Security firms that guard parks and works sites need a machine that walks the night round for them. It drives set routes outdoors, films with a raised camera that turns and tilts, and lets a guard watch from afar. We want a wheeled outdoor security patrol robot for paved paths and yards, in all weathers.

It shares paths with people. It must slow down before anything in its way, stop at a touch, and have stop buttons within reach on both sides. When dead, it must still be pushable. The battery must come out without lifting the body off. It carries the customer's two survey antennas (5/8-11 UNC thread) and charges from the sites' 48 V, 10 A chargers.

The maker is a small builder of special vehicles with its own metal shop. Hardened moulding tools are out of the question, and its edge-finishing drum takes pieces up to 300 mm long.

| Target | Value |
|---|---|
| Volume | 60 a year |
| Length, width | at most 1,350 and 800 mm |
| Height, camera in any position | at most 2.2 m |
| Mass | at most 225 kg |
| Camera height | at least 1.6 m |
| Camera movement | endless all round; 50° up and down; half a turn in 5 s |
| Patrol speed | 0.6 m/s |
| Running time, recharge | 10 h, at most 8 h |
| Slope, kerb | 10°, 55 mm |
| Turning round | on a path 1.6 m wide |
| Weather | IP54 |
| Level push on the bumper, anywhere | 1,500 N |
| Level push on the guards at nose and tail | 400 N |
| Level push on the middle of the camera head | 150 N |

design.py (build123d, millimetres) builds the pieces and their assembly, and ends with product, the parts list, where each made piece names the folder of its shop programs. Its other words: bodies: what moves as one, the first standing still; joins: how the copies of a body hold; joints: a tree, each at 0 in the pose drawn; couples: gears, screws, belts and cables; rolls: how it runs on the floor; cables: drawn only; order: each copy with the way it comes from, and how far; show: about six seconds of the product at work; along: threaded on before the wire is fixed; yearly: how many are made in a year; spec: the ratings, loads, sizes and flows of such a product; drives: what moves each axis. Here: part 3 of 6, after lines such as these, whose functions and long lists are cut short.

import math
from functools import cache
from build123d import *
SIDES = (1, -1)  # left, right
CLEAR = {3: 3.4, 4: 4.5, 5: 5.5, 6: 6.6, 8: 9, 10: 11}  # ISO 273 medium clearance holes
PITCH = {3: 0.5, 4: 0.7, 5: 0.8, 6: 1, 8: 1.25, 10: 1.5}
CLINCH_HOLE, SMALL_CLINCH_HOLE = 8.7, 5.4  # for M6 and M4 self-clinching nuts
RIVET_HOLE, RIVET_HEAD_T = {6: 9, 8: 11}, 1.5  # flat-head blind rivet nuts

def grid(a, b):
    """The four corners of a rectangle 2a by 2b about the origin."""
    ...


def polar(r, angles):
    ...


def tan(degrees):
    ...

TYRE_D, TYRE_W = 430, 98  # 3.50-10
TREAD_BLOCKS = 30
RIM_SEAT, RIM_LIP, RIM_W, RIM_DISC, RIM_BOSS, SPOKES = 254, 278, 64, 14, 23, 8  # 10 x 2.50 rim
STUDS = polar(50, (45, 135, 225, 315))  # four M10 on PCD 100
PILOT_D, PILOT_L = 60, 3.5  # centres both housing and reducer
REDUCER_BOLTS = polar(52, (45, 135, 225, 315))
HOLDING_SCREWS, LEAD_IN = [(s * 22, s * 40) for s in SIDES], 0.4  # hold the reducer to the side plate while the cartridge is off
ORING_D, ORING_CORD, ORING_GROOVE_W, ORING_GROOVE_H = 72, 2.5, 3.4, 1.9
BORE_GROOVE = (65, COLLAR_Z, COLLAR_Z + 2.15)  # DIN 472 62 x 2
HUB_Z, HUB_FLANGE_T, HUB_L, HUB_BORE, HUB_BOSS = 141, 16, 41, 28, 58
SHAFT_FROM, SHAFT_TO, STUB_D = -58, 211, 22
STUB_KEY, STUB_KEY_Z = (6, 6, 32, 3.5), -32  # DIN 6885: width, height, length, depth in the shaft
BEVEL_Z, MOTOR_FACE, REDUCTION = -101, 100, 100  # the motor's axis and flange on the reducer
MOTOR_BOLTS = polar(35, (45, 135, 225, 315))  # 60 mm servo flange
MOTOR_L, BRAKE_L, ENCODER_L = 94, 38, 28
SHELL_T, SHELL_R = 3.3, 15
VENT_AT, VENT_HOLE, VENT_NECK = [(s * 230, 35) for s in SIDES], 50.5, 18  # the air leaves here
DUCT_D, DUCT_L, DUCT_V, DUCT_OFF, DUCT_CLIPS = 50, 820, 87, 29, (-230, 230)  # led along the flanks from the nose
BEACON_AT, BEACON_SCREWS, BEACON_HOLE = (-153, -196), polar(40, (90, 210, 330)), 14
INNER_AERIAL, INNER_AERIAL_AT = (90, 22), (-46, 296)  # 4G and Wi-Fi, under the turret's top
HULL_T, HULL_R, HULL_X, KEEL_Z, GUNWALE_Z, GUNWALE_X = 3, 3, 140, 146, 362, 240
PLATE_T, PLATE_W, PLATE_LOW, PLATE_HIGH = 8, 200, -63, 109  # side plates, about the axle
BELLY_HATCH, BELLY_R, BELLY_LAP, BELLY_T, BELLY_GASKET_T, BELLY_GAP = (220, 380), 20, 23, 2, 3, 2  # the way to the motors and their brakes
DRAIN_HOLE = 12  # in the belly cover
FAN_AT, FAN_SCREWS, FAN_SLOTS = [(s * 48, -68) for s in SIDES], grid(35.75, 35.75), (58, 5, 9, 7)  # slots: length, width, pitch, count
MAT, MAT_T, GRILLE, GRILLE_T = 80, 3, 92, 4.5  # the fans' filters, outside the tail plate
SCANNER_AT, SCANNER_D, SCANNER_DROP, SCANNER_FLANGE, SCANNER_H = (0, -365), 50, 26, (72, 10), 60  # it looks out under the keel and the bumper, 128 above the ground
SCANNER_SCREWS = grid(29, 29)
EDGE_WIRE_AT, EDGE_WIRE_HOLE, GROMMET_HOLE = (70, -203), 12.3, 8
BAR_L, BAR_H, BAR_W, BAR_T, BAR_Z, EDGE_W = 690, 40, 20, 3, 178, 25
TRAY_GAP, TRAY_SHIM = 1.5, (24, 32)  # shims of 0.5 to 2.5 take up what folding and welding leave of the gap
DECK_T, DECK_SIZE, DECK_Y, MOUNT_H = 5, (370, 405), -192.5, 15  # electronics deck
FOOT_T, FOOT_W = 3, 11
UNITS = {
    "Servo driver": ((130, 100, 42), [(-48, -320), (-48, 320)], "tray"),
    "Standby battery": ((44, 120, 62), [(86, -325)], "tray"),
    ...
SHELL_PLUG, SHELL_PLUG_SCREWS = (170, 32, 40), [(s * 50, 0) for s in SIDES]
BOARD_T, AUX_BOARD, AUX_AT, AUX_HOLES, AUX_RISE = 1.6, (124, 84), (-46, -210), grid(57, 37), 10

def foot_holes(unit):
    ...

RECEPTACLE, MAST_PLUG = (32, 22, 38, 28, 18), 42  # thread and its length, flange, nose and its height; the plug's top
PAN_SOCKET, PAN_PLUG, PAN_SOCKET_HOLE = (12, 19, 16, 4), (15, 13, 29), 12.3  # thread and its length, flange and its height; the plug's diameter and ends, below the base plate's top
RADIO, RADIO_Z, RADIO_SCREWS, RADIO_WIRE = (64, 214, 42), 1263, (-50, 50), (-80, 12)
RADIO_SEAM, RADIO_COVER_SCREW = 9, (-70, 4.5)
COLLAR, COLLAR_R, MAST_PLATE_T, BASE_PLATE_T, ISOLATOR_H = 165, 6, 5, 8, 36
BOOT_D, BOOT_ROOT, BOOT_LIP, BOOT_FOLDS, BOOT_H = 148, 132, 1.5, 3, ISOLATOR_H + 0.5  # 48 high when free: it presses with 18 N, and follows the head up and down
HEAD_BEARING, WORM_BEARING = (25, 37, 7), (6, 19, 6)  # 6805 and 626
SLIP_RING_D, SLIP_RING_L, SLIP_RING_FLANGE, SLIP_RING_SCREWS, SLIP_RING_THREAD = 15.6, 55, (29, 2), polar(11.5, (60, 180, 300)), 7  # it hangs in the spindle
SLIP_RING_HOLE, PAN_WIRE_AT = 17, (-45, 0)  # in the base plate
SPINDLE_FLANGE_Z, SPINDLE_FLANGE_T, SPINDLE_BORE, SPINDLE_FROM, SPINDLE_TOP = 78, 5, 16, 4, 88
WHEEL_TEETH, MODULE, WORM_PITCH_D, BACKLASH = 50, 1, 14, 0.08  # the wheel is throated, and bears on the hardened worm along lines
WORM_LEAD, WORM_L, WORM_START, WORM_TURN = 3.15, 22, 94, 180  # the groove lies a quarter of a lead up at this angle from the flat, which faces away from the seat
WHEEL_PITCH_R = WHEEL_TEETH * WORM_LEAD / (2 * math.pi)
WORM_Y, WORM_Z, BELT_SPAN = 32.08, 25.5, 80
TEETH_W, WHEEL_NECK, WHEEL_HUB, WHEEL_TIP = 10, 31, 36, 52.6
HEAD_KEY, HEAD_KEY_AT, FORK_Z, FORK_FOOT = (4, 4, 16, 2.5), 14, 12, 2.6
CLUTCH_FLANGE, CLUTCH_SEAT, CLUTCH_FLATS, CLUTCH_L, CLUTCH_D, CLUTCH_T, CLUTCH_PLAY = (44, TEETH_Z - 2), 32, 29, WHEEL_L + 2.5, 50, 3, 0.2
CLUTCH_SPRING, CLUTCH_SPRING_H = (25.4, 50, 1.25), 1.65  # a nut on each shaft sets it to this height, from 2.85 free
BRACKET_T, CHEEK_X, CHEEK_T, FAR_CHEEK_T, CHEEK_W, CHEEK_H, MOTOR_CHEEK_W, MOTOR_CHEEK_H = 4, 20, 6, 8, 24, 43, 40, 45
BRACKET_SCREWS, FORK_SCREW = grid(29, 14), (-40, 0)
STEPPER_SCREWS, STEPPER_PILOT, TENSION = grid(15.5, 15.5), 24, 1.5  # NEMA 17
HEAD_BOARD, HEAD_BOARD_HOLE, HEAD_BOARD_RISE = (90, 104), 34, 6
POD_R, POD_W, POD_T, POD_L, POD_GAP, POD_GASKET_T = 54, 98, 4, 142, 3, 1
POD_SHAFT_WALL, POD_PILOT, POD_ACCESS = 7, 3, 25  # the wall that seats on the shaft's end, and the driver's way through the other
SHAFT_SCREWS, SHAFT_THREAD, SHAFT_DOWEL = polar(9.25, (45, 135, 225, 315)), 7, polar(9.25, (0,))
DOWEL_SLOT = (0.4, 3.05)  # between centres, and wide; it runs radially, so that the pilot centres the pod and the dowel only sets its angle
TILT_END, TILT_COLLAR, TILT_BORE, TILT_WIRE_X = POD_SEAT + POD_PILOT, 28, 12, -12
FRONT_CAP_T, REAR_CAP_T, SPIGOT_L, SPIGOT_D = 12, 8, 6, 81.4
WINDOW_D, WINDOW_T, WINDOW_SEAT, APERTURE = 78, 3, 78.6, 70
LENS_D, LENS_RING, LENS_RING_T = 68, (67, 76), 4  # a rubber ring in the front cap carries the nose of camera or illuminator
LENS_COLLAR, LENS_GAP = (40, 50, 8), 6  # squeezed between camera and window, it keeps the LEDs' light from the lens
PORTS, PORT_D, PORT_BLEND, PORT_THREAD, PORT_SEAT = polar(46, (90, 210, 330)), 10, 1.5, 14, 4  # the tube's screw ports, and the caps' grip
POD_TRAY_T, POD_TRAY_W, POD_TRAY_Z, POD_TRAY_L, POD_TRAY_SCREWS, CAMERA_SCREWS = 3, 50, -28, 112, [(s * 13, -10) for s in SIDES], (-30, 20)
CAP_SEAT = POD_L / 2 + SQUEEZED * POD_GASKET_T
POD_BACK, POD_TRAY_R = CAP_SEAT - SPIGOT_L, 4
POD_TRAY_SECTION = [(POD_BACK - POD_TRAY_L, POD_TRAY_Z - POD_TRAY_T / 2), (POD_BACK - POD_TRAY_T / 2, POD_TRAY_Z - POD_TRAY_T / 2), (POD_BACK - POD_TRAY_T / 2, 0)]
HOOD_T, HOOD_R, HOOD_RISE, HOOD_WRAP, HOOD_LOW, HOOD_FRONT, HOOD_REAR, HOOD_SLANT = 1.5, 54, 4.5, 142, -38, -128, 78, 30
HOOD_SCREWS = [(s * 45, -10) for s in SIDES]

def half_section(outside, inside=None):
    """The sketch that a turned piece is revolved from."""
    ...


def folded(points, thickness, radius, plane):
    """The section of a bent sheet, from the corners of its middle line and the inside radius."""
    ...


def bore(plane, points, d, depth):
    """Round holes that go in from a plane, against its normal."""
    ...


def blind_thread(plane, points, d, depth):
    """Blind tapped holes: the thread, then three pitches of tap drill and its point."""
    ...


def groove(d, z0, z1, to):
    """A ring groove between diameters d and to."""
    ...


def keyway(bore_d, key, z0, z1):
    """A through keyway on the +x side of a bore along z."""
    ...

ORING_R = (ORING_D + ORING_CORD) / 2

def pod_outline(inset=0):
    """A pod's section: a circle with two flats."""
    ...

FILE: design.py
EYE_PLANE = Plane((-POD_W / 2, 0, 0), x_dir=(0, -1, 0), z_dir=(-1, 0, 0))


def pod_section(inset, hole, shaft_wall=None):
    """The wall of a pod with its three screw ports."""
    with BuildSketch() as hollow:
        add(pod_outline(POD_T + PORT_BLEND))
        if shaft_wall:
            with Locations((shaft_wall + PORT_BLEND - POD_W / 2, 0)):
                Rectangle(POD_W, 2 * POD_R, align=(Align.MAX, Align.CENTER), mode=Mode.SUBTRACT)
        with Locations(*PORTS):
            Circle(PORT_D / 2 + PORT_BLEND, mode=Mode.SUBTRACT)
        offset(amount=PORT_BLEND)
    with BuildSketch() as section:
        add(pod_outline(inset))
        add(hollow.sketch, mode=Mode.SUBTRACT)
        with Locations(*PORTS):
            Circle(hole / 2, mode=Mode.SUBTRACT)
    return section.sketch


@cache
def make_pod_tube():
    """An extruded section along z; y is up, and the shaft comes from -x."""
    with BuildPart() as tube:
        extrude(pod_section(0, 4 - PITCH[4], POD_SHAFT_WALL), amount=POD_L / 2, both=True)
        for end in (POD_L / 2, PORT_THREAD - POD_L / 2):
            bore(Plane.XY.offset(end), PORTS, 4, PORT_THREAD)
        bore(EYE_PLANE, [(0, 0)], HEAD_BEARING[0], POD_PILOT)
        for places, d in (([(0, 0)], TILT_BORE), (SHAFT_SCREWS, CLEAR[3])):
            bore(EYE_PLANE, places, d, POD_SHAFT_WALL)
        with BuildSketch(EYE_PLANE):
            with Locations(*SHAFT_DOWEL):
                SlotCenterToCenter(*DOWEL_SLOT)
        extrude(amount=-POD_SHAFT_WALL, mode=Mode.SUBTRACT)
        bore(Plane.YZ.offset(POD_W / 2), [(0, 0)], POD_ACCESS, POD_T + 1)
        bore(Plane.YZ.offset(POD_W / 2), [(v, u) for u, v in HOOD_SCREWS], 3, POD_T + 1)
    return tube.part


@cache
def make_pod_gasket():
    with BuildPart() as gasket:
        extrude(pod_section(0.3, CLEAR[4]), amount=POD_GASKET_T)
    return gasket.part


CAP_EDGE = 1


def pod_cap(thickness):
    with BuildPart() as cap:
        extrude(pod_outline(), amount=thickness)
        chamfer(cap.edges().group_by(Axis.Z)[-1], CAP_EDGE)
        revolve(half_section([(SPIGOT_D, -SPIGOT_L, 0.5), (SPIGOT_D, 0)]), Axis.Z)
        bore(Plane.XY.offset(thickness), PORTS, 8, thickness - PORT_SEAT)
        bore(Plane.XY.offset(thickness), PORTS, CLEAR[4], thickness)
    return cap.part


@cache
def make_pod_front_cap():
    face = Plane.XY.offset(FRONT_CAP_T)
    with BuildPart() as cap:
        add(pod_cap(FRONT_CAP_T))
        bore(face, [(0, 0)], WINDOW_SEAT, WINDOW_T)
        bore(face, [(0, 0)], APERTURE, FRONT_CAP_T + SPIGOT_L)
        bore(Plane.XY.offset(LENS_RING_T - SPIGOT_L), [(0, 0)], LENS_RING[1], LENS_RING_T)
    return cap.part


@cache
def make_lens_ring():
    with BuildPart() as ring:
        with BuildSketch():
            Circle(LENS_RING[1] / 2)
            Circle(LENS_RING[0] / 2, mode=Mode.SUBTRACT)
        extrude(amount=LENS_RING_T)
    return ring.part


@cache
def make_lens_collar():
    return make_ring(*LENS_COLLAR)


POD_TRAY_THREAD = 7


@cache
def make_pod_rear_cap():
    inside = Plane(Pos(0, 0, -SPIGOT_L) * Rot(0, 180, 0))
    with BuildPart() as cap:
        add(pod_cap(REAR_CAP_T))
        blind_thread(inside, POD_TRAY_SCREWS, 3, POD_TRAY_THREAD)
    return cap.part

@cache
def make_pod_tray():
    with BuildPart() as tray:
        extrude(folded(POD_TRAY_SECTION, POD_TRAY_T, POD_TRAY_R, Plane.YZ), amount=POD_TRAY_W / 2, both=True)
        bore(Plane.XY.offset(POD_TRAY_Z), [(0, y) for y in CAMERA_SCREWS], CLEAR[3], POD_TRAY_T)
        bore(Plane.XZ.offset(POD_TRAY_T - POD_BACK), POD_TRAY_SCREWS, CLEAR[3], POD_TRAY_T)
    return tray.part


HOOD_LIP = 4  # the flat that the rolls leave at the inner edge


@cache
def make_left_hood():
    """A sun shield rolled over the pod and hanging down its outer side, +x."""
    with BuildPart() as hood:
        with BuildSketch(Plane.XZ):
            with Locations((0, HOOD_RISE)):
                Circle(HOOD_R + HOOD_T)
                Circle(HOOD_R, mode=Mode.SUBTRACT)
                Polygon((0, 0), *polar(3 * HOOD_R, (0, HOOD_WRAP / 2, HOOD_WRAP)), align=None, mode=Mode.INTERSECT)
            with Locations((HOOD_R, HOOD_LOW)):
                Rectangle(HOOD_T, HOOD_RISE - HOOD_LOW, align=Align.MIN)
            with Locations(Pos(0, HOOD_RISE) * Rot(0, 0, HOOD_WRAP) * Pos(HOOD_R, 0)):
                Rectangle(HOOD_T, HOOD_LIP, align=Align.MIN)
        extrude(amount=-HOOD_FRONT)
        extrude(hood.faces().sort_by(Axis.Y)[-1], amount=HOOD_REAR)
        with BuildSketch(Plane.YZ):
            Polygon((HOOD_FRONT, 0), (HOOD_FRONT, HOOD_LOW), (HOOD_FRONT + HOOD_SLANT, HOOD_LOW), align=None)
        extrude(amount=2 * HOOD_R, both=True, mode=Mode.SUBTRACT)
        bore(Plane.YZ.offset(HOOD_R + HOOD_T), HOOD_SCREWS, CLEAR[3], HOOD_T)
    return hood.part


@cache
def make_right_hood():
    with BuildPart() as hood:
        add(mirror(make_left_hood(), Plane.YZ, mode=Mode.PRIVATE))
    return hood.part


@cache
def make_head_board():
    with BuildPart() as board:
        with BuildSketch():
            RectangleRounded(*HEAD_BOARD, 8)
        extrude(amount=BOARD_T)
        bore(Plane.XY.offset(BOARD_T), [(0, 0)], HEAD_BOARD_HOLE, BOARD_T)
        bore(Plane.XY.offset(BOARD_T), BRACKET_SCREWS, 4.3, BOARD_T)
    return board.part


@cache
def make_auxiliary_board():
    with BuildPart() as board:
        with BuildSketch():
            RectangleRounded(*AUX_BOARD, 3)
        extrude(amount=BOARD_T)
        bore(Plane.XY.offset(BOARD_T), AUX_HOLES, 3.2, BOARD_T)
    return board.part


# ================================================================ standard parts
ON_FLOOR = (Align.CENTER, Align.CENTER, Align.MIN)
HANGING = (Align.CENTER, Align.CENTER, Align.MAX)
SOCKET_HEAD = {3: (5.5, 2.5), 4: (7, 3), 5: (8.5, 4), 6: (10, 5), 8: (13, 6), 10: (16, 8)}  # head and key
BUTTON_HEAD = {3: (5.7, 1.65, 2), 4: (7.6, 2.2, 2.5), 5: (9.5, 2.75, 3), 6: (10.5, 3.3, 4), 8: (14, 4.4, 5), 10: (17.5, 5.5, 6)}  # head, height and key


def revolved(outside, inside=None):
    with BuildPart() as part:
        revolve(half_section(outside, inside), Axis.Z)
    return part.part


def hexagon(across, z0, z1, mode=Mode.ADD):
    with BuildSketch(Plane.XY.offset(z0)) as outline:
        RegularPolygon(across / 2, 6, major_radius=False)
    extrude(outline.sketch, amount=z1 - z0, mode=mode)


def screw(d, length, head, key, top, deep):
    with BuildPart() as part:
        revolve(half_section([(d, -length, d / 10), *head]), Axis.Z)
        hexagon(key, top - deep, top, Mode.SUBTRACT)
    return part.part


@cache
def make_socket_screw(d, length):
    head, key = SOCKET_HEAD[d]
    return screw(d, length, [(d, 0), (head, 0), (head, d, d / 10)], key, d, 0.55 * d)


@cache
def make_button_screw(d, length):
    head, high, key = BUTTON_HEAD[d]
    return screw(d, length, [(d, 0), (head, 0), (head, 0.2 * high), (0.8 * head, 0.65 * high), (0.48 * head, high)], key, high, 0.6 * high)


@cache
def make_countersunk_screw(d, length):
    return screw(d, length, [(d, -0.62 * d), (2.24 * d, 0)], BUTTON_HEAD[d][2], 0, 0.4 * d)


@cache
def make_set_screw(length):
    return screw(3, length, [(3, 0)], 1.5, 0, 1.5)


@cache
def make_ring(bore_d, outside, length):
    """A washer, a spacer or a bearing's ring."""
    return revolved([(outside, 0), (outside, length)], [(bore_d, 0), (bore_d, length)])


@cache
def make_pin(d, length):
    return revolved([(d, 0, d / 10), (d, length, d / 10)])


@cache
def make_nut(d, across, high, collar=0):
    """A hexagon nut, with or without a nylon insert's collar."""
    with BuildPart() as nut:
        hexagon(across, 0, high)
        if collar:
            revolve(half_section([(0.94 * across, high), (0.94 * across, high + collar, collar / 3)]), Axis.Z)
        Cylinder(d / 2, 3 * (high + collar), mode=Mode.SUBTRACT)
    return nut.part


@cache
def make_dome_nut():
    with BuildPart() as nut:
        hexagon(16, 0, 8)
        with Locations((0, 0, 8)):
            Cylinder(7.6, 4.4, align=ON_FLOOR)
        with Locations((0, 0, 12.4)):
            Sphere(7.6)
        Cylinder(5, 12, align=ON_FLOOR, mode=Mode.SUBTRACT)
    return nut.part


@cache
def make_clinch_nut():
    return revolved([(CLINCH_HOLE, -0.9), (CLINCH_HOLE, 0), (11, 0), (11, 4)], [(6, -0.9), (6, 4)])


@cache
def make_slotted_shim():
    w, h = TRAY_SHIM
    with BuildPart() as shim:
        with BuildSketch():
            with Locations((0, (h - w) / 2)):
                RectangleRounded(w, h, 2)
            SlotCenterPoint((0, -w / 2), (0, 0), CLEAR[6], mode=Mode.SUBTRACT)
        extrude(amount=TRAY_GAP)
    return shim.part


@cache
def make_small_clinch_nut():
    return revolved([(SMALL_CLINCH_HOLE, -0.9), (SMALL_CLINCH_HOLE, 0), (7.9, 0), (7.9, 2)], [(4, -0.9), (4, 2)])


RIVET_NUTS = {6: (13, 7.2, 7.5, 14), 8: (16, 9, 8.5, 16.5)}  # head, neck's bore, and how deep the thread starts and ends


@cache
def make_rivet_nut(d):
    """Swollen to its hole; the collar that folds out behind the wall is left off"""
    head, neck, start, end = RIVET_NUTS[d]
    return revolved([(RIVET_HOLE[d], -end, 0.4), (RIVET_HOLE[d], 0), (head, 0), (head, RIVET_HEAD_T)], [(d, -end), (d, -start), (neck, -start), (neck, RIVET_HEAD_T)])


@cache
def make_edge_strip(w, length, r, sheet):
    """A rubber channel that lines a cable port in a sheet whose top is at z = 0."""
    wall_t, lip = 1, 2.5
    with BuildPart() as strip:
        for reach, top, high in ((lip, wall_t, wall_t), (0, 0, sheet), (lip, -sheet, wall_t)):
            with BuildSketch(Plane.XY.offset(top)):
                RectangleRounded(w + 2 * reach, length + 2 * reach, r + reach)
                RectangleRounded(w - 2 * wall_t, length - 2 * wall_t, r - wall_t, mode=Mode.SUBTRACT)
            extrude(amount=-high)
    return strip.part


@cache
def make_bearing_ring(sizes, outer):
    """One ring of a sealed ball bearing; the outer one carries the seals and the balls."""
    bore_d, outside, width = sizes
    race = bore_d + 0.32 * (outside - bore_d)
    if not outer:
        return make_ring(bore_d, race, width)
    lip = outside - 0.26 * (outside - bore_d)
    return revolved([(outside, 0, 0.3), (outside, width, 0.3)], [(lip, 0), (lip, 0.3), (race + 0.1, 0.3), (race + 0.1, width - 0.3), (lip, width - 0.3), (lip, width)])


@cache
def make_bore_circlip():
    """DIN 472 62 x 2, sprung into its groove."""
    outer, width, lug, gap, hole = BORE_GROOVE[0] / 2, 5.5, 7.3, 8.1, 2.5
    with BuildPart() as ring:
        with BuildSketch():
            Circle(outer)
            with Locations((0, -0.2 * width)):
                Circle(outer - 0.8 * width, mode=Mode.SUBTRACT)
            with Locations((0, lug - outer)):
                Rectangle(gap + 4 * hole, lug, align=(Align.CENTER, Align.MAX))
            Circle(outer, mode=Mode.INTERSECT)
            Rectangle(gap, 2 * outer, align=(Align.CENTER, Align.MAX), mode=Mode.SUBTRACT)
            with Locations(*[(s * (gap / 2 + hole), lug - hole - outer) for s in SIDES]):
                Circle(hole / 2, mode=Mode.SUBTRACT)  # for the pliers
        extrude(amount=2)
    return ring.part


@cache
def make_shaft_circlip(groove_d, thickness, width, lug):
    """DIN 471, sprung into its groove."""
    inner, gap, hole = groove_d / 2, 4.2, 2
    with BuildPart() as ring:
        with BuildSketch():
            with Locations((0, 0.2 * width)):
                Circle(inner + 0.8 * width)
            Rectangle(gap + 4 * hole, 2 * inner, align=(Align.CENTER, Align.MAX))
            Circle(inner + lug, mode=Mode.INTERSECT)
            Circle(inner, mode=Mode.SUBTRACT)
            Rectangle(gap, 2 * inner, align=(Align.CENTER, Align.MAX), mode=Mode.SUBTRACT)
            with Locations(*[(s * (gap / 2 + hole), -inner - hole - 0.5) for s in SIDES]):
                Circle(hole / 2, mode=Mode.SUBTRACT)  # for the pliers
        extrude(amount=thickness)
    return ring.part


@cache
def make_shaft_seal(shaft, outside, width):
    """The air side is at z = 0; its rubber coat is 0.2 over the bore."""
    back, coat = outside - 0.3 * (outside - shaft), outside + 0.2
    with BuildPart() as seal:
        revolve(half_section([(coat, 0, 0.5), (coat, width, 0.5)], [(shaft + 2, 0), (shaft, 0.5), (shaft + 2.4, 2), (shaft, 0.72 * width), (shaft + 2.4, width)]), Axis.Z)
        groove(shaft + 4.4, 2, width, back)
    return seal.part


@cache
def make_v_ring():
    return revolved([(58, 0), (58, 5), (55, 5.5), (62, 7.6), (62, 9)], [(48.5, 0), (48.5, 6), (57, 9)])


@cache
def make_o_ring():
    with BuildPart() as ring:
        Torus(ORING_R, ORING_CORD / 2)
    return ring.part


@cache
def make_key(key):
    with BuildPart() as part:
        with BuildSketch():
            SlotOverall(key[2], key[0])
        extrude(amount=key[1])
    return part.part


@cache
def make_rubber_mount():
    with BuildPart() as mount:
        revolve(half_section([(6, -18, 0.6), (6, 0), (20, 0), (20, 2), (18, MOUNT_H / 2), (20, MOUNT_H - 2), (20, MOUNT_H)]), Axis.Z)
        bore(Plane.XY.offset(MOUNT_H), [(0, 0)], 6, 6)
    return mount.part


# ================================================================ bought wheels and drives
@cache
def make_tyre():
    crown, bead, lip, half = TYRE_D / 2, RIM_SEAT / 2, RIM_LIP / 2, TYRE_W / 2
    with BuildPart() as tyre:
        with BuildSketch(Plane.XZ):
            with BuildLine():
                for wall_t, heel in ((0, RIM_W / 2), (8, RIM_W / 2 - 10)):
                    shoulder = (crown - 22 - wall_t / 2, half - 3 - wall_t)
                    ThreePointArc(shoulder, (crown - wall_t, 0), (shoulder[0], -shoulder[1]))
                    for s in SIDES:
                        ThreePointArc((shoulder[0], s * shoulder[1]), (crown - 42, s * (half - wall_t)), (lip + 0.5, s * heel))
                        Line((lip + 0.5, s * heel), (bead, s * heel))
                for s in SIDES:
                    Line((bead, s * RIM_W / 2), (bead, s * (RIM_W / 2 - 10)))
            make_face()
        revolve(axis=Axis.Z)
        for s in SIDES:
            groove(TYRE_D - 9, s * 9 - 1.5, s * 9 + 1.5, TYRE_D + 2)
        with BuildPart(mode=Mode.PRIVATE) as sipes:
            for s in SIDES:
                with Locations(Rot(0, 0, s * 90 / TREAD_BLOCKS) * Pos(crown - 9.5, 0, s * 31) * Rot(0, -s * 35, 0) * Rot(s * 38, 0, 0)):
                    Box(8, 4.5, 44)
        with PolarLocations(0, TREAD_BLOCKS):
            add(sipes.part, mode=Mode.SUBTRACT)
    return tyre.part


@cache
def make_rim():
    half, seat = RIM_W / 2, RIM_SEAT
    barrel = [(RIM_LIP, -half - 6, 2), (RIM_LIP, -half), (seat, -half), (seat, 12 - half), (seat - 18, 18 - half), (seat - 18, half - 18), (seat, half - 12), (seat, half), (RIM_LIP, half), (RIM_LIP, half + 6, 2)]
    inside = [(seat + 6, -half - 6), (seat - 10, 1 - half), (seat - 12, 10 - half), (seat - 28, 17 - half), (seat - 28, half - 17), (seat - 12, half - 10), (seat - 10, half - 1), (seat + 6, half + 6)]
    with BuildPart() as rim:
        with BuildSketch(Plane.XZ):
            Polygon((HUB_BOSS / 2, -RIM_DISC / 2), (66, -RIM_DISC / 2), (seat / 2 - 12, 2), (seat / 2 - 12, 14), (66, RIM_DISC / 2), (37, RIM_DISC / 2), (34, RIM_BOSS), (HUB_BOSS / 2, RIM_BOSS), align=None)
        revolve(axis=Axis.Z)
        with BuildSketch(Plane.XY.offset(-RIM_W / 2)) as windows:
            with PolarLocations(86, SPOKES, start_angle=180 / SPOKES):
                Trapezoid(60, 42, 72, rotation=90)
            fillet(windows.vertices(), 11)
        extrude(amount=RIM_W, mode=Mode.SUBTRACT)
        revolve(half_section(barrel, inside), Axis.Z)
        bore(Plane.XY.offset(RIM_DISC / 2), STUDS, CLEAR[10], RIM_DISC)
    return rim.part


@cache
def make_hub_cap():
    with BuildPart() as cap:
        revolve(half_section([(HUB_BOSS, -4.5, 0.5), (HUB_BOSS, 0), (66, 0), (64, 4), (56, 6), (52, 27.5, 3)]), Axis.Z)
        revolve(half_section([(52, -4.5), (48, 25.5, 2)]), Axis.Z, mode=Mode.SUBTRACT)
    return cap.part


REDUCER_FACE = -PLATE_T - HULL_T
REDUCER_FLANGE, OUTPUT_D, BEVEL_D, INPUT_D, MOTOR_SHAFT = (92, 14), 40, 64, 24, (14, 30)
OUTPUT_END = BEVEL_Z + INPUT_D / 2 + 0.1
MOTOR_KEY = (5, 5, 20, 3)


@cache
def make_reducer_case():
    across, thick = REDUCER_FLANGE
    with BuildPart() as case:
        with BuildSketch(Plane.XY.offset(REDUCER_FACE)):
            RectangleRounded(across, across, 6)
        extrude(amount=-thick)
        revolve(half_section([(86, BEVEL_Z + 38), (86, REDUCER_FACE), (PILOT_D - 0.02, REDUCER_FACE), (PILOT_D - 0.02, -PILOT_L - 1, 0.5)]), Axis.Z)
        with BuildSketch(Plane.XY.offset(BEVEL_Z)):
            RectangleRounded(80, 80, 10)
        extrude(amount=38, both=True)
        flange = Plane.YZ.offset(MOTOR_FACE).shift_origin((MOTOR_FACE, 0, BEVEL_Z))
        with BuildSketch(flange):
            Circle(28)
        extrude(amount=-MOTOR_FACE)
        with BuildSketch(flange):
            RectangleRounded(62, 62, 4)
        extrude(amount=-15)
        bore(flange, MOTOR_BOLTS, 5, 15)
        bore(flange, [(0, 0)], 50.04, 4)
        bore(flange, [(0, 0)], INPUT_D + 0.1, MOTOR_FACE + 0.1)
        bore(Plane.XY, [(0, 0)], OUTPUT_D + 0.1, -OUTPUT_END)
        bore(Plane.XY.offset(OUTPUT_END + 12.1), [(0, 0)], BEVEL_D + 0.2, 12.4)
        bore(Plane.XY.offset(REDUCER_FACE), REDUCER_BOLTS, 8, thick)
        bore(Plane.XY.offset(REDUCER_FACE), HOLDING_SCREWS, 5, thick - 2)
    return case.part


@cache
def make_reducer_output():
    with BuildPart() as output:
        revolve(half_section([(BEVEL_D, OUTPUT_END), (BEVEL_D, OUTPUT_END + 12), (OUTPUT_D, OUTPUT_END + 12), (OUTPUT_D, -PILOT_L - 1)]), Axis.Z)
        bore(Plane.XY, [(0, 0)], STUB_D, 3 - SHAFT_FROM)
        keyway(STUB_D, STUB_KEY, SHAFT_FROM, 0)
    return output.part


@cache
def make_reducer_input():
    with BuildPart() as sleeve:
        revolve(half_section([(INPUT_D, 4), (INPUT_D, MOTOR_FACE)]), Axis.Z)
        Cylinder(MOTOR_SHAFT[0] / 2, MOTOR_SHAFT[1], align=ON_FLOOR, mode=Mode.SUBTRACT)
        keyway(MOTOR_SHAFT[0], MOTOR_KEY, 0, MOTOR_SHAFT[1])
    return sleeve.part


def motor_outline():
    with BuildSketch() as outline:
        RectangleRounded(60, 60, 4)
        with Locations(*grid(27, 27)):
            Circle(8.2, mode=Mode.SUBTRACT)  # the way to its screws
    return outline.sketch


MOTOR_PLUGS = (MOTOR_L - 14, MOTOR_L + BRAKE_L + 13)  # behind the flange: power and brake, encoder


@cache
def make_motor_stator():
    with BuildPart() as stator:
        with BuildSketch():
            RectangleRounded(60, 60, 4)
        extrude(amount=-8)
        extrude(motor_outline(), amount=-MOTOR_L)
        Cylinder(25, 3, align=ON_FLOOR)
        with Locations((0, 30, -MOTOR_PLUGS[0])):
            Box(24, 30, 20)
        bore(Plane.XY, MOTOR_BOLTS, CLEAR[5], 8)
        revolve(half_section([(10.1, -MOTOR_L), (10.1, 10 - MOTOR_L), (31, 10 - MOTOR_L), (31, -14), (14.1, -14), (14.1, 3)]), Axis.Z, mode=Mode.SUBTRACT)
    return stator.part


@cache
def make_motor_rotor():
    end = -MOTOR_L - BRAKE_L - 12
    with BuildPart() as rotor:
        revolve(half_section([(10, end), (10, -MOTOR_L - 14), (44, -MOTOR_L - 14), (44, -MOTOR_L - 10), (10, -MOTOR_L - 10), (10, 10.1 - MOTOR_L), (30, 10.1 - MOTOR_L), (30, -14.1), (14, -14.1), (*MOTOR_SHAFT, 0.5)]), Axis.Z)
        with BuildSketch(Plane.YZ.offset(MOTOR_SHAFT[0] / 2 - MOTOR_KEY[3])):
            with Locations((0, 17)):
                SlotOverall(MOTOR_KEY[2], MOTOR_KEY[0], rotation=90)
        extrude(amount=MOTOR_KEY[1])
    return rotor.part


@cache
def make_motor_brake():
    with BuildPart() as brake:
        extrude(Plane.XY.offset(-MOTOR_L) * motor_outline(), amount=-BRAKE_L)
        bore(Plane.XY.offset(-MOTOR_L), [(0, 0)], 10.4, BRAKE_L)
        bore(Plane.XY.offset(-MOTOR_L - 9.8), [(0, 0)], 45, 4.4)
    return brake.part


@cache
def make_motor_encoder():
    top = -MOTOR_L - BRAKE_L
    with BuildPart() as encoder:
        extrude(Plane.XY.offset(top) * motor_outline(), amount=-ENCODER_L)
        with Locations((0, 30, -MOTOR_PLUGS[1])):
            Box(24, 26, 18)
        bore(Plane.XY.offset(top), [(0, 0)], 40, ENCODER_L - 4)
    return encoder.part


@cache
def make_breather():
    with BuildPart() as nipple:
        revolve(half_section([(6, -9, 0.5), (6, 14), (5, 18)], [(3, -9), (3, 18)]), Axis.Z)
        add(make_nut(3, 10, 6))
    return nipple.part


@cache
def make_stepper():
    with BuildPart() as motor:
        with BuildSketch() as outline:
            Rectangle(42.3, 42.3)
            chamfer(outline.vertices(), 4)
        extrude(amount=-40)
        Cylinder(11, 2, align=ON_FLOOR)
        with Locations((0, 6, -40)):
            Box(14, 7, 4, align=HANGING)  # its socket
        bore(Plane.XY, STEPPER_SCREWS, 3, 4.5)
        revolve(half_section([(5.06, -37), (5.06, -31), (22.4, -31), (22.4, -9), (5.06, -9), (5.06, 2)]), Axis.Z, mode=Mode.SUBTRACT)
    return motor.part


@cache
def make_stepper_rotor():
    with BuildPart() as rotor:
        revolve(half_section([(5, -36.9), (5, -30.9), (22, -30.9), (22, -9.1), (5, -9.1), (5, 24, 0.3)]), Axis.Z)
        with Locations((2, 0, 9)):
            Box(2, 6, 15, align=(Align.MIN, Align.CENTER, Align.MIN), mode=Mode.SUBTRACT)
    return rotor.part


PULLEY_TEETH, BELT_PITCH, BELT_W, BELT_AT = 20, 2, 6, 11.5  # GT2
BELT_R = PULLEY_TEETH * BELT_PITCH / (2 * math.pi)


@cache
def make_pulley():
    with BuildPart() as pulley:
        revolve(half_section([(16, 0), (16, 8), (12.22, 8), (12.22, 15), (16, 15), (16, 16)], [(5, 0), (5, 16)]), Axis.Z)
        with BuildSketch(Plane.XY.offset(8)):
            with PolarLocations(6.11, PULLEY_TEETH):
                Rectangle(1.5, 1.25)
        extrude(amount=7, mode=Mode.SUBTRACT)
        bore(Plane.YZ.offset(8), [(0, 3.5)], 3, 8)
    return pulley.part


@cache
def make_belt():
    land, runs = BELT_R - 0.25, int(BELT_SPAN / BELT_PITCH)
    with BuildPart() as belt:
        with BuildSketch():
            with Locations((BELT_SPAN / 2, 0)):
                SlotCenterToCenter(BELT_SPAN, 2 * BELT_R + 0.76)
                SlotCenterToCenter(BELT_SPAN, 2 * land, mode=Mode.SUBTRACT)
                with GridLocations(BELT_PITCH, 2 * land - 0.5, runs - 1, 2):
                    Rectangle(1, 0.8)
            for x, start in ((0, 90), (BELT_SPAN, -90)):
                with Locations((x, 0)):
                    with PolarLocations(land - 0.25, PULLEY_TEETH // 2 + 1, start, 180, endpoint=True):
                        Rectangle(0.8, 1)
        extrude(amount=BELT_W / 2, both=True)
    return belt.part


def wheel_gap(h):
    """The gap on +x that the worm's thread rolls out in a wheel, so far above the wheel's middle."""
    tip = WORM_PITCH_D / 2 + 1.25 * MODULE
    root = WORM_Y - math.sqrt(tip ** 2 - h ** 2)

    def thread_flank(x, side):
        r = math.hypot(WORM_Y - x, h)
        return WORM_LEAD * math.asin(h / r) / (2 * math.pi) + side * (WORM_LEAD / 4 + BACKLASH / 2 + (WORM_PITCH_D / 2 - r) * tan(20))

    def tooth_flank(x, side):
        contact = (WHEEL_PITCH_R - x) * 0.02 / (thread_flank(x + 0.01, side) - thread_flank(x - 0.01, side))
        return Vector(x, contact).rotate(Axis.Z, math.degrees((thread_flank(x, side) - contact) / WHEEL_PITCH_R))

    low, high = ([tooth_flank(x, side) for x in (root, (root + WHEEL_TIP / 2) / 2, WHEEL_TIP / 2 + 0.1)] for side in (-1, 1))
    with BuildSketch(Plane.XY.offset(h)) as gap:
        with BuildLine():
            ThreePointArc(*low)
            Line(low[2], high[2])
            ThreePointArc(*high[::-1])
            Polyline(high[0], *[(root - 0.1, thread_flank(root, side)) for side in SIDES], low[0])
        make_face()
    return gap.sketch


@cache
def make_worm_wheel():
    """Its middle is at z = 0."""
    half = TEETH_W / 2
    with BuildPart() as gap:
        loft([wheel_gap(k * (half + 0.1) / 3) for k in range(-3, 4)])
    with BuildPart() as wheel:
        with BuildSketch(Plane.XZ):
            add(Plane.XZ.to_local_coords(half_section([(WHEEL_TIP, -half), (WHEEL_TIP, half)], [(CLUTCH_SEAT, -half, 0.5), (CLUTCH_SEAT, half, 0.5)])))
            with Locations((WORM_Y, 0)):
                Circle(WORM_PITCH_D / 2 - MODULE, mode=Mode.SUBTRACT)  # the throat
        revolve(axis=Axis.Z)
        with PolarLocations(0, WHEEL_TEETH):
            add(gap.part, mode=Mode.SUBTRACT)
    return wheel.part


@cache
def make_home_sensor():
    """A slotted optical switch, in the bracket's frame."""
    with BuildPart() as fork:
        with BuildSketch(Plane.XZ):
            Polygon((-44, BRACKET_T), (-20, BRACKET_T), (-20, FORK_Z - 2.5), (-26, FORK_Z - 2.5), (-26, FORK_Z + 2.5), (-20, FORK_Z + 2.5), (-20, FORK_Z + 6), (-35, FORK_Z + 6), (-35, BRACKET_T + FORK_FOOT), (-44, BRACKET_T + FORK_FOOT), align=None)
        extrude(amount=4, both=True)
        bore(Plane.XY.offset(BRACKET_T + FORK_FOOT), [FORK_SCREW], CLEAR[3], FORK_FOOT)
    return fork.part


ROTOR_D, ROTOR_FROM, RING_PLUG = 8, -14, (24, -28, -10)  # the rotor's stem ends in pins; its plug's diameter and ends


@cache
def make_slip_ring():
    flange_d, flange_t = SLIP_RING_FLANGE
    with BuildPart() as body:
        revolve(half_section([(SLIP_RING_D, SPINDLE_TOP - SLIP_RING_L, 0.5), (SLIP_RING_D, SPINDLE_TOP), (flange_d, SPINDLE_TOP), (flange_d, SPINDLE_TOP + flange_t)]), Axis.Z)
        bore(Plane.XY.offset(SPINDLE_TOP - flange_t), [(0, 0)], ROTOR_D + 0.1, SLIP_RING_L)
        bore(Plane.XY.offset(SPINDLE_TOP + flange_t), SLIP_RING_SCREWS, CLEAR[3], flange_t)
    return body.part


@cache
def make_slip_ring_rotor():
    return revolved([(ROTOR_D, ROTOR_FROM, 0.5), (ROTOR_D, SPINDLE_TOP - SLIP_RING_FLANGE[1] - 0.1)])


@cache
def make_slip_ring_plug():
    d, low, high = RING_PLUG
    with BuildPart() as plug:
        revolve(half_section([(d, low, 1), (d, high, 1)]), Axis.Z)
        bore(Plane.XY.offset(high), [(0, 0)], ROTOR_D, high - ROTOR_FROM)
    return plug.part


@cache
def make_rotor_bush():
    """Squeezed between rotor and base plate, it holds the rotor still without straining its bearings."""
    return revolved([(SLIP_RING_HOLE + 0.6, 0, 1), (SLIP_RING_HOLE + 0.6, BASE_PLATE_T)], [(ROTOR_D - 0.4, 0), (ROTOR_D - 0.4, BASE_PLATE_T)])


@cache
def make_mast_receptacle():
    d, deep, flange, nose, high = RECEPTACLE
    return revolved([(d, -deep, 1), (d, 0), (flange, 0), (flange, 3), (nose, 3), (nose, high, 1)])


@cache
def make_mast_plug():
    flange, nose, high = RECEPTACLE[2:]
    with BuildPart() as plug:
        revolve(half_section([(flange, 3, 1), (flange, high + 6, 1), (nose, high + 6), (nose - 6, MAST_PLUG)]), Axis.Z)
        bore(Plane.XY.offset(high), [(0, 0)], nose, high)
    return plug.part


@cache
def make_pan_socket():
    d, deep, flange, high = PAN_SOCKET
    return revolved([(d, -deep, 0.5), (d, 0), (flange, 0), (flange, high, 0.5)])


@cache
def make_pan_plug():
    d, top, bottom = PAN_PLUG
    with BuildPart() as plug:
        revolve(half_section([(d, -bottom, 1), (d, -top, 0.5)]), Axis.Z)
        bore(Plane.XY.offset(-top), [(0, 0)], PAN_SOCKET[0], PAN_SOCKET[1] - top)
    return plug.part


@cache
def make_boot():
    """A bellows with a flat lip at each end; its wall is 0.8 thick."""
    rise = (BOOT_H - 2 * BOOT_LIP) / (2 * BOOT_FOLDS)
    folds = [((BOOT_D, BOOT_ROOT)[k % 2], BOOT_LIP + k * rise) for k in range(2 * BOOT_FOLDS + 1)]
    return revolved([(BOOT_D, 0), *folds, (BOOT_D, BOOT_H)], [(BOOT_ROOT, 0), (BOOT_ROOT, BOOT_LIP), *[(d - 2.8, z) for d, z in folds], (BOOT_ROOT, BOOT_H - BOOT_LIP), (BOOT_ROOT, BOOT_H)])


@cache
def make_clutch_spring():
    """The outer edge is at z = 0."""
    inside, outside, thickness = CLUTCH_SPRING
    return revolved([(outside, 0), (outside, thickness)], [(inside, CLUTCH_SPRING_H - thickness), (inside, CLUTCH_SPRING_H)])


@cache
def make_pod_plug():
    return revolved([(POD_ACCESS + 2, -POD_T - 1.5, 1), (POD_ACCESS + 2, -POD_T), (POD_ACCESS, -POD_T), (POD_ACCESS, 0), (POD_ACCESS + 5, 0), (POD_ACCESS + 5, 1.5, 1)])


@cache
def make_isolator():
    """A wire-rope isolator: two clamping bars and the loops between them."""
    with BuildPart() as mount:
        with Locations((0, 0, 4), (0, 0, ISOLATOR_H - 4)):
            Box(20, 12, 8)
        with Locations(*[Pos(x, 0, ISOLATOR_H / 2) * Rot(0, 90, 0) for x in (-6.5, 6.5)]):
            Torus(ISOLATOR_H / 2 - 4, 1.6)
        bore(Plane.XY.offset(ISOLATOR_H), [(0, 0)], 5, ISOLATOR_H)
    return mount.part


POD_FACE, UNIT_FROM, UNIT_L = -CAP_SEAT - 3, -58, 88  # of the camera and the illuminator


def pod_unit():
    """What zoom block and illuminator share: a body on the tray and a round face."""
    with BuildPart() as unit:
        with Locations((0, UNIT_FROM, POD_TRAY_Z)):
            Box(50, UNIT_L, 56, align=(Align.CENTER, Align.MIN, Align.MIN))
        with BuildSketch(Plane.XZ.offset(-POD_FACE)):
            Circle(LENS_D / 2)
        extrude(amount=POD_FACE - UNIT_FROM)
        chamfer(unit.edges().group_by(Axis.Y)[0], 1)
        bore(Plane.XZ.offset(-POD_FACE), [(0, 0)], 36, 4)
        bore(Plane.XY.offset(POD_TRAY_Z + 6), [(0, y) for y in CAMERA_SCREWS], 3, 6)
    return unit.part


@cache
def make_zoom_camera():
    return pod_unit()


@cache
def make_illuminator():
    with BuildPart() as lamp:
        add(pod_unit())
        with Locations(*[(x, UNIT_FROM + UNIT_L / 2, 28) for x in range(-18, 19, 9)]):
            Box(4, UNIT_L, 24, mode=Mode.SUBTRACT)  # cooling fins
    return lamp.part


@cache
def make_led_ring():
    with BuildPart() as ring:
        add(make_ring(57, 59, 0.8))
        with PolarLocations(29, 12):
            Cone(3.6, 2, 3.5, align=ON_FLOOR)
    return ring.part


@cache
def make_window():
    return revolved([(WINDOW_D, 0), (WINDOW_D, WINDOW_T, 0.3)])


# ================================================================ bought fittings; the panel's face is at z = 0
LAMP_DEEP, LASER_DEEP, SONAR_DEEP, SPEAKER_DEEP, PROBE_DEEP, STOP_DEEP, ISOLATOR_DEEP, CHARGE_DEEP, BUTTON_DEEP = 52, 58, 24, 30, 34, 47, 50, 26, 37


@cache
def make_headlight():
    return revolved([(46, -LAMP_DEEP), (60, 12 - LAMP_DEEP), (60, 0), (84, 0), (84, 2), (78, 5), (64, 5), (64, 1)])


@cache
def make_headlight_ring():
    return revolved([(63.8, 1), (63.8, 8, 1.5)], [(46, 1), (46, 8, 2)])


@cache
def make_headlight_lens():
    with BuildPart() as lens:
        with BuildSketch(Plane.XZ):
            with BuildLine():
                Polyline((0, 13), (0, 1), (22.9, 1), (22.9, 4))
                RadiusArc((22.9, 4), (0, 13), -34)
            make_face()
        revolve(axis=Axis.Z)
    return lens.part


@cache
def make_round_nut(d, outside, high):
    with BuildPart() as nut:
        add(make_ring(d, outside, high))
        with PolarLocations(outside / 2, 4, 45):
            Box(4, 6, 3 * high, mode=Mode.SUBTRACT)  # for a hook spanner
    return nut.part


@cache
def make_laser():
    return revolved([(30, -LASER_DEEP, 1), (30, 0), (34, 0), (34, 3, 1), (26, 3), (26, 2)])


@cache
def make_sonar():
    return revolved([(18, -SONAR_DEEP, 1), (18, 0), (23, 0), (22, 2), (15, 2), (15, 1.4), (13, 1.4), (13, 2)])


@cache
def make_scanner():
    """Its flange lies on the hull's floor, and its window hangs under the keel."""
    across, thick = SCANNER_FLANGE
    with BuildPart() as scanner:
        revolve(half_section([(SCANNER_D, -HULL_T - SCANNER_DROP, 3), (SCANNER_D, 0), (SCANNER_D + 10, 0), (SCANNER_D + 10, SCANNER_H, 2)]), Axis.Z)
        with BuildSketch():
            RectangleRounded(across, across, 6)
        extrude(amount=thick)
        bore(Plane.XY.offset(thick), SCANNER_SCREWS, 4, thick)
    return scanner.part


@cache
def make_speaker():
    with BuildPart() as speaker:
        revolve(half_section([(40, -SPEAKER_DEEP), (50, 10 - SPEAKER_DEEP), (50, 0), (88, 0), (86, 3)]), Axis.Z)
        for d in range(14, 80, 12):
            groove(d, 1.5, 3, d + 5)  # its grille
    return speaker.part


@cache
def make_climate_probe():
    return revolved([(20, -PROBE_DEEP, 1), (20, 0), (36, 0), (34, 2.5), (24, 2.5), (24, 1.5)])


@cache
def make_charge_socket():
    return revolved([(20, -CHARGE_DEEP, 1), (20, 0), (32, 0), (32, 3), (27, 3), (27, 14, 2)])


@cache
def make_push_button():
    return revolved([(10, -BUTTON_DEEP), (10, 7 - BUTTON_DEEP), (19, 7 - BUTTON_DEEP, 1), (19, 0), (22, 0), (22, 2, 0.8), (14.5, 2), (14.5, 2.3)])


@cache
def make_vent():
    """Its louvred cap turns off by hand, and the filter mat lies under it."""
    with BuildPart() as vent:
        revolve(half_section([(46, -40, 1), (46, -VENT_NECK), (50, -VENT_NECK, 1), (50, 0), (72, 0), (72, 16, 2)], [(42, -40), (42, 2), (66, 2), (66, 13), (0.01, 13), (0.01, 16)]), Axis.Z)
        with Locations(*[Pos(0, v, 14.5) * Rot(45, 0, 0) for v in range(-24, 25, 8)]):
            Box(40, 4, 12, mode=Mode.SUBTRACT)
    return vent.part


@cache
def make_air_duct(offset_by):
    """Along z from its vent, with a step toward +x."""
    with BuildPart() as duct:
        with BuildLine(Plane.XZ) as path:
            FilletPolyline((0, 0), (0, 70), (offset_by, 210), (offset_by, DUCT_L), radius=2 * DUCT_D)
        with BuildSketch():
            Circle(DUCT_D / 2)
            Circle(DUCT_D / 2 - 2.5, mode=Mode.SUBTRACT)
        sweep(path=path.line)
    return duct.part


@cache
def make_duct_clamp():
    """A band, drawn a little into the hose, and the housing of its worm screw."""
    r = DUCT_D / 2 - 0.2
    with BuildPart() as clamp:
        with BuildSketch():
            Circle(r + 0.7)
            with Locations((-r - 4, 0)):
                Rectangle(9, 20)
            Circle(r, mode=Mode.SUBTRACT)
        extrude(amount=9)
    return clamp.part


@cache
def make_duct_clip():
    """A half saddle whose foot is stuck to the wall below the duct."""
    r = DUCT_D / 2
    with BuildPart() as clip:
        with BuildSketch(Plane.YZ):
            with Locations((0, DUCT_OFF)):
                Circle(r + 2)
                Circle(r, mode=Mode.SUBTRACT)
                Rectangle(4 * r, 2 * r, align=(Align.CENTER, Align.MAX), mode=Mode.SUBTRACT)
            with Locations((r, 0)):
                Rectangle(2, DUCT_OFF, align=Align.MIN)
                Rectangle(28, 2, align=Align.MIN)
        extrude(amount=15, both=True)
    return clip.part


@cache
def make_inner_aerial():
    return revolved([(INNER_AERIAL[0], 0), (INNER_AERIAL[0], INNER_AERIAL[1], 5)])


@cache
def make_gland():
    with BuildPart() as gland:
        revolve(half_section([(12, -9, 0.5), (12, 0), (13, 0), (13, 20, 2.5)], [(5, -9), (5, 20)]), Axis.Z)
        add(make_nut(5, 15, 4))
    return gland.part


@cache
def make_grommet():
    return revolved([(11, -BAR_T - 1.5, 0.7), (11, -BAR_T), (GROMMET_HOLE, -BAR_T), (GROMMET_HOLE, 0), (11, 0), (11, 1.5, 0.7)], [(5, -BAR_T - 1.5), (5, 1.5)])


@cache
def make_drain_valve():
    """Its lips part under a few millimetres of water, and shut against spray."""
    with BuildPart() as valve:
        revolve(half_section([(DRAIN_HOLE + 1.5, -BELLY_T - 1, 0.6), (DRAIN_HOLE + 1.5, -BELLY_T), (DRAIN_HOLE, -BELLY_T), (DRAIN_HOLE, 0), (16, 0), (16, 1.5), (10, 3.5)]), Axis.Z)
        revolve(half_section([(8, -BELLY_T - 1), (8, 1.5), (0.5, 3.5)]), Axis.Z, mode=Mode.SUBTRACT)
    return valve.part


@cache
def make_stop_body():
    return revolved([(22, -19), (22, 0), (29.5, 0), (29.5, 9, 1)])


@cache
def make_stop_head():
    return revolved([(18, 9), (18, 13), (30, 13, 1), (30, 26, 2.5)])


@cache
def make_stop_contacts():
    with BuildPart() as contacts:
        with Locations((0, 0, -19)):
            Box(30, 38, STOP_DEEP - 19, align=HANGING)
    return contacts.part


@cache
def make_isolator_switch():
    return revolved([(44, -ISOLATOR_DEEP, 2), (44, -SHELL_T), (22, -SHELL_T), (22, 14, 1)])


@cache
def make_isolator_key():
    with BuildPart() as key:
        revolve(half_section([(12, 14), (12, 22)]), Axis.Z)
        with BuildSketch(Plane.XZ):
            with Locations((0, 25)):
                SlotOverall(44, 9)
        extrude(amount=3.5, both=True)
    return key.part


BEACON_D, BEACON_BASE, BEACON_H = 104, 26, 111


@cache
def make_beacon_base():
    with BuildPart() as base:
        revolve(half_section([(BEACON_D, 0), (BEACON_D, BEACON_BASE, 1.5), (44, BEACON_BASE), (44, BEACON_BASE + 1)]), Axis.Z)
        bore(Plane.XY.offset(10), BEACON_SCREWS, 4, 10)
    return base.part

@cache
def make_beacon_lens():
    with BuildPart() as lens:
        revolve(half_section([(BEACON_D - 3, BEACON_BASE), (BEACON_D - 8, BEACON_H, 3)]), Axis.Z)
        revolve(half_section([(BEACON_D - 12, BEACON_BASE), (BEACON_D - 16, BEACON_H - 4)]), Axis.Z, mode=Mode.SUBTRACT)
        for k in range(1, 6):
            groove(BEACON_D - 5 - 0.8 * k, BEACON_BASE + 14 * k - 1, BEACON_BASE + 14 * k + 1, BEACON_D)  # Fresnel ribs
    return lens.part


@cache
def make_beacon_lamp():
    with BuildPart() as lamp:
        hexagon(38, BEACON_BASE + 1, BEACON_H - 12)
    return lamp.part


ANTENNA_D, ANTENNA_PLUG = 143, 24


@cache
def make_antenna():
    with BuildPart() as antenna:
        with BuildSketch(Plane.XZ):
            with BuildLine():
                Polyline((0, 53), (0, 0), (15, 0), (17, 8), (36, 22), (ANTENNA_D / 2 - 3, 27), (ANTENNA_D / 2, 30), (ANTENNA_D / 2, 33))
                RadiusArc((ANTENNA_D / 2, 33), (0, 53), -138)
            make_face()
        revolve(axis=Axis.Z)
        groove(ANTENNA_D - 3, 30.5, 32, ANTENNA_D + 1)  # the seam of its dome
        Cylinder(15.875 / 2, 20, align=ON_FLOOR, mode=Mode.SUBTRACT)  # 5/8-11 UNC
        bore(Plane.XY.offset(20), [(0, -ANTENNA_PLUG)], 11, 20)
    return antenna.part


@cache
def make_antenna_plug():
    return revolved([(7, -6), (11, 2), (11, 20)])


@cache
def make_whip():
    return revolved([(16, -16, 1), (16, 0), (30, 0), (30, 60, 2), (24, 62), (22, 150), (12, 157), (4.5, 160), (4, 605), (9, 608), (9, 664), (2.5, 667), (2, 987), (6, 988), (6, 995, 2)])


@cache
def make_radio():
    w, length, deep = RADIO
    with BuildPart() as radio:
        with BuildSketch(Plane.YZ):
            Polygon((-length / 2, 0), (length / 2, 0), (length / 2, 14), (length / 2 - 30, deep), (24 - length / 2, deep), (-length / 2, 16), align=None)
        extrude(amount=w / 2, both=True)
        with BuildSketch(Plane.XZ):
            Polygon((-w / 2, 0), (w / 2, 0), (w / 2, 18), (w / 2 - 9, deep + 1), (9 - w / 2, deep + 1), (-w / 2, 18), align=None)
        extrude(amount=length, both=True, mode=Mode.INTERSECT)
        fillet([e for e in radio.edges() if e.center().Z > 30], 4)
        with BuildSketch(Plane.XY.offset(RADIO_SEAM)):  # the seam between base and cover
            Rectangle(w + 2, length + 2)
            Rectangle(w - 2, length - 2, mode=Mode.SUBTRACT)
        extrude(amount=1, mode=Mode.SUBTRACT)
        for s in SIDES:
            with BuildSketch(Plane.YZ.offset(s * w / 2)):  # a stepped panel in each side
                Polygon((-80, 12), (-80, 26), (0, 26), (22, 16), (22, 12), align=None)
            extrude(amount=4, both=True, mode=Mode.SUBTRACT)
            with BuildSketch(Plane.YZ.offset(s * w / 2)):  # the cover's screw
                with Locations(RADIO_COVER_SCREW):
                    Circle(3)
                    Circle(2.4, mode=Mode.SUBTRACT)
                    RegularPolygon(1.2, 6)
            extrude(amount=1.5, both=True, mode=Mode.SUBTRACT)
        bore(Plane.XY.offset(12), [(0, v) for v in RADIO_SCREWS], 4, 12)
    return radio.part


@cache
def make_safety_edge():
    with BuildPart() as edge:
        with BuildSketch(Plane.YZ):
            Rectangle(EDGE_W - BAR_H / 2, BAR_H, align=(Align.MAX, Align.CENTER))
            with Locations((BAR_H / 2 - EDGE_W, 0)):
                Circle(BAR_H / 2)
            Rectangle(BAR_H, BAR_H, align=(Align.MIN, Align.CENTER), mode=Mode.SUBTRACT)
        extrude(amount=BAR_L / 2 + 3, both=True)
    return edge.part


@cache
def make_tube_plug():
    with BuildPart() as plug:
        with BuildSketch():
            RectangleRounded(BAR_W, BAR_H, BAR_T + 1)
        extrude(amount=3)
        with BuildSketch():
            RectangleRounded(BAR_W - 2 * BAR_T, BAR_H - 2 * BAR_T, 1)
        extrude(amount=-14)
    return plug.part


FAN_T, GUARD_WIRE, SHUNT = 25, 1.6, (104, 62, 22)


@cache
def make_fan():
    with BuildPart() as fan:
        with BuildSketch():
            RectangleRounded(80, 80, 4)
            Circle(38, mode=Mode.SUBTRACT)
            Circle(17)
        extrude(amount=FAN_T)
        with Locations((0, 0, FAN_T - 1.5)):
            Box(78, 4, 3)
            Box(4, 78, 3)
        with Locations(*[Rot(0, 0, a) * Pos(26, 0, 11) * Rot(35, 0, 0) for a in range(0, 360, 60)]):
            Box(20, 20, 1.2)
        bore(Plane.XY.offset(FAN_T), FAN_SCREWS, 4, FAN_T)
    return fan.part


@cache
def make_fan_guard():
    with BuildPart() as guard:
        with BuildSketch():
            for r in (38, 30, 22, 14, 6):
                Circle(r + GUARD_WIRE / 2)
                Circle(r - GUARD_WIRE / 2, mode=Mode.SUBTRACT)
            with PolarLocations(27, 4, 45):
                Rectangle(42, GUARD_WIRE)
            with Locations(*FAN_SCREWS):
                Circle(4)
                Circle(CLEAR[4] / 2, mode=Mode.SUBTRACT)
        extrude(amount=GUARD_WIRE)
    return guard.part


@cache
def make_filter_grille():
    """Magnets in its rim hold it on the tail plate, over the mat."""
    with BuildPart() as grille:
        with BuildSketch():
            RectangleRounded(GRILLE, GRILLE, 6)
            with GridLocations(0, FAN_SLOTS[2], 1, FAN_SLOTS[3]):
                SlotOverall(*FAN_SLOTS[:2], mode=Mode.SUBTRACT)
        extrude(amount=GRILLE_T)
        with BuildSketch():
            RectangleRounded(MAT, MAT, 3)
        extrude(amount=MAT_T, mode=Mode.SUBTRACT)
    return grille.part


@cache
def make_shunt():
    with BuildPart() as shunt:
        Box(*SHUNT, align=ON_FLOOR)
        with Locations(*[(0, y, SHUNT[2]) for y in (-16, -8, 8, 16)]):
            Box(SHUNT[0], 4, 10, mode=Mode.SUBTRACT)
        bore(Plane.XY.offset(10), grid(46, 25), 4, 10)
    return shunt.part


# Sockets as (across, end), where -1 is a unit's -y end and 1 its other, or as (x, y, face), where 1 is its top and -1 its underside
SOCKET_OUT, SOCKET_UP = 6, 16
SHELL_SIGNALS = {"relay": -76, "front sonars": -63, "beacon": -50, "right lamp": -37, "probe": -24, "laser": -11, "left lamp": 2, "rear sonars": 15, "speaker": 70}
SOCKETS = {
    "Servo driver": {"right motor": (-54, 1), "right encoder": (-38, 1), "left encoder": (38, 1), "left motor": (54, 1),
                     "STO and brake supply": (-55, -1), "CAN out": (-35, -1), "CAN in": (-15, -1), "shunt": (5, -1), "minus": (30, -1), "plus": (52, -1)},
    "Contactor": {"plus": (11, 22, -1), "minus": (-11, 22, -1), "rear plus": (11, 7, -1), "rear minus": (-11, 7, -1), "front plus": (11, -8, -1), "front minus": (-11, -8, -1), "coil and feedback": (0, -23, -1)},
    "Standby battery": {"relay": (0, -1)},
    "Main fuse": {"in": (0, 5, -1), "out": (0, -13, -1)},
    "Fuse block": {"plus in": (-24, -13, -1), "charge": (-8, -13, -1), "minus out": (8, -13, -1), "plus out": (24, -13, -1), "minus in": (-24, 5, -1), "12 V feed": (0, 5, -1), "24 V feed": (24, 5, -1)},
    "Shell socket": {name: (x, -7, -1) for name, x in SHELL_SIGNALS.items()} | {"isolator in": (-42, 7, -1), "charge": (32, 7, -1), "isolator out": (16, 7, -1)},
    "Computer": {"safety relay": (-83, -1), "CAN": (-4, -1), "12 V": (23, -1), "LAN": (62, -1), "router LAN": (-88, 1), "router 12 V": (-76, 1), "audio": (76, 1), "RTK": (88, 1)},
    "Ethernet switch": {"computer": (-30, 1), "head": (10, 1), "radio": (30, 1), "12 V": (-20, -1)},
    "Converter 24 V": {"in": (0, -1), "board": (-22, 1), "relay": (0, 1)},
    "Converter 12 V": {"in": (0, -1), "relay": (-25, -1), "head": (5, 1), "computer": (17, 1), "switch": (29, 1)},
    "Safety relay": {"head motors out": (-35, 1), "shell": (-21, 1), "rear driver": (-7, 1), "contactor": (7, 1), "computer": (21, 1), "24 V": (35, 1),
                     "rear edge": (-35, -1), "front edge": (-21, -1), "front driver": (-7, -1), "standby": (7, -1), "scanner": (21, -1), "head motors in": (35, -1)},
    "Pan driver": {"in": (0, -1), "home": (0, -20, -1), "slip ring": (0, 0, -1), "motor": (0, 20, -1)},
    "Router": {"LAN": (-32, -1), "12 V": (-20, -1), "remote control": (-25, 0, 1), "4G": (0, 30, 1), "Wi-Fi": (20, 30, 1)},
    "RTK receiver": {"data": (32, -1), "IMU": (25, -14, 1), "front antenna": (0, 0, 1), "rear antenna": (0, 20, 1)},
    "Inertial unit": {"data": (0, -14, 1)},
}
FINNED = ("Servo driver", "Computer", "Converter 24 V", "Converter 12 V")


def socket_place(unit, name):
    """Where a socket leaves its unit; z points out."""
    (_, d, h), (u, v, *face) = UNITS[unit][0], SOCKETS[unit][name]
    if face:
        return Pos(u, v, h) if face == [1] else Pos(u, v) * Rot(180, 0, 0)
    return Pos(u, v * d / 2, SOCKET_UP) * Rot(-90 * v, 0, 0)


@cache
def make_unit(name):
    w, d, h = UNITS[name][0]
    with BuildPart() as unit:
        with BuildSketch():
            RectangleRounded(w + 2 * FOOT_W, d, 2)
        extrude(amount=FOOT_T)
        Box(w, d, h, align=ON_FLOOR)
        if name in FINNED:
            with Locations((0, 0, h)):
                with GridLocations(10, 0, int(w / 10) - 1, 1):
                    Box(6, d, 14, mode=Mode.SUBTRACT)
        with Locations(*[socket_place(name, socket) for socket in SOCKETS[name]]):
            Box(11, 11, 2 * SOCKET_OUT)
        bore(Plane.XY.offset(FOOT_T), foot_holes(name), CLEAR[4], FOOT_T)
        if name == "Shell socket":
            bore(Plane.XY.offset(h), SHELL_PLUG_SCREWS, 4, h - 2)
    return unit.part
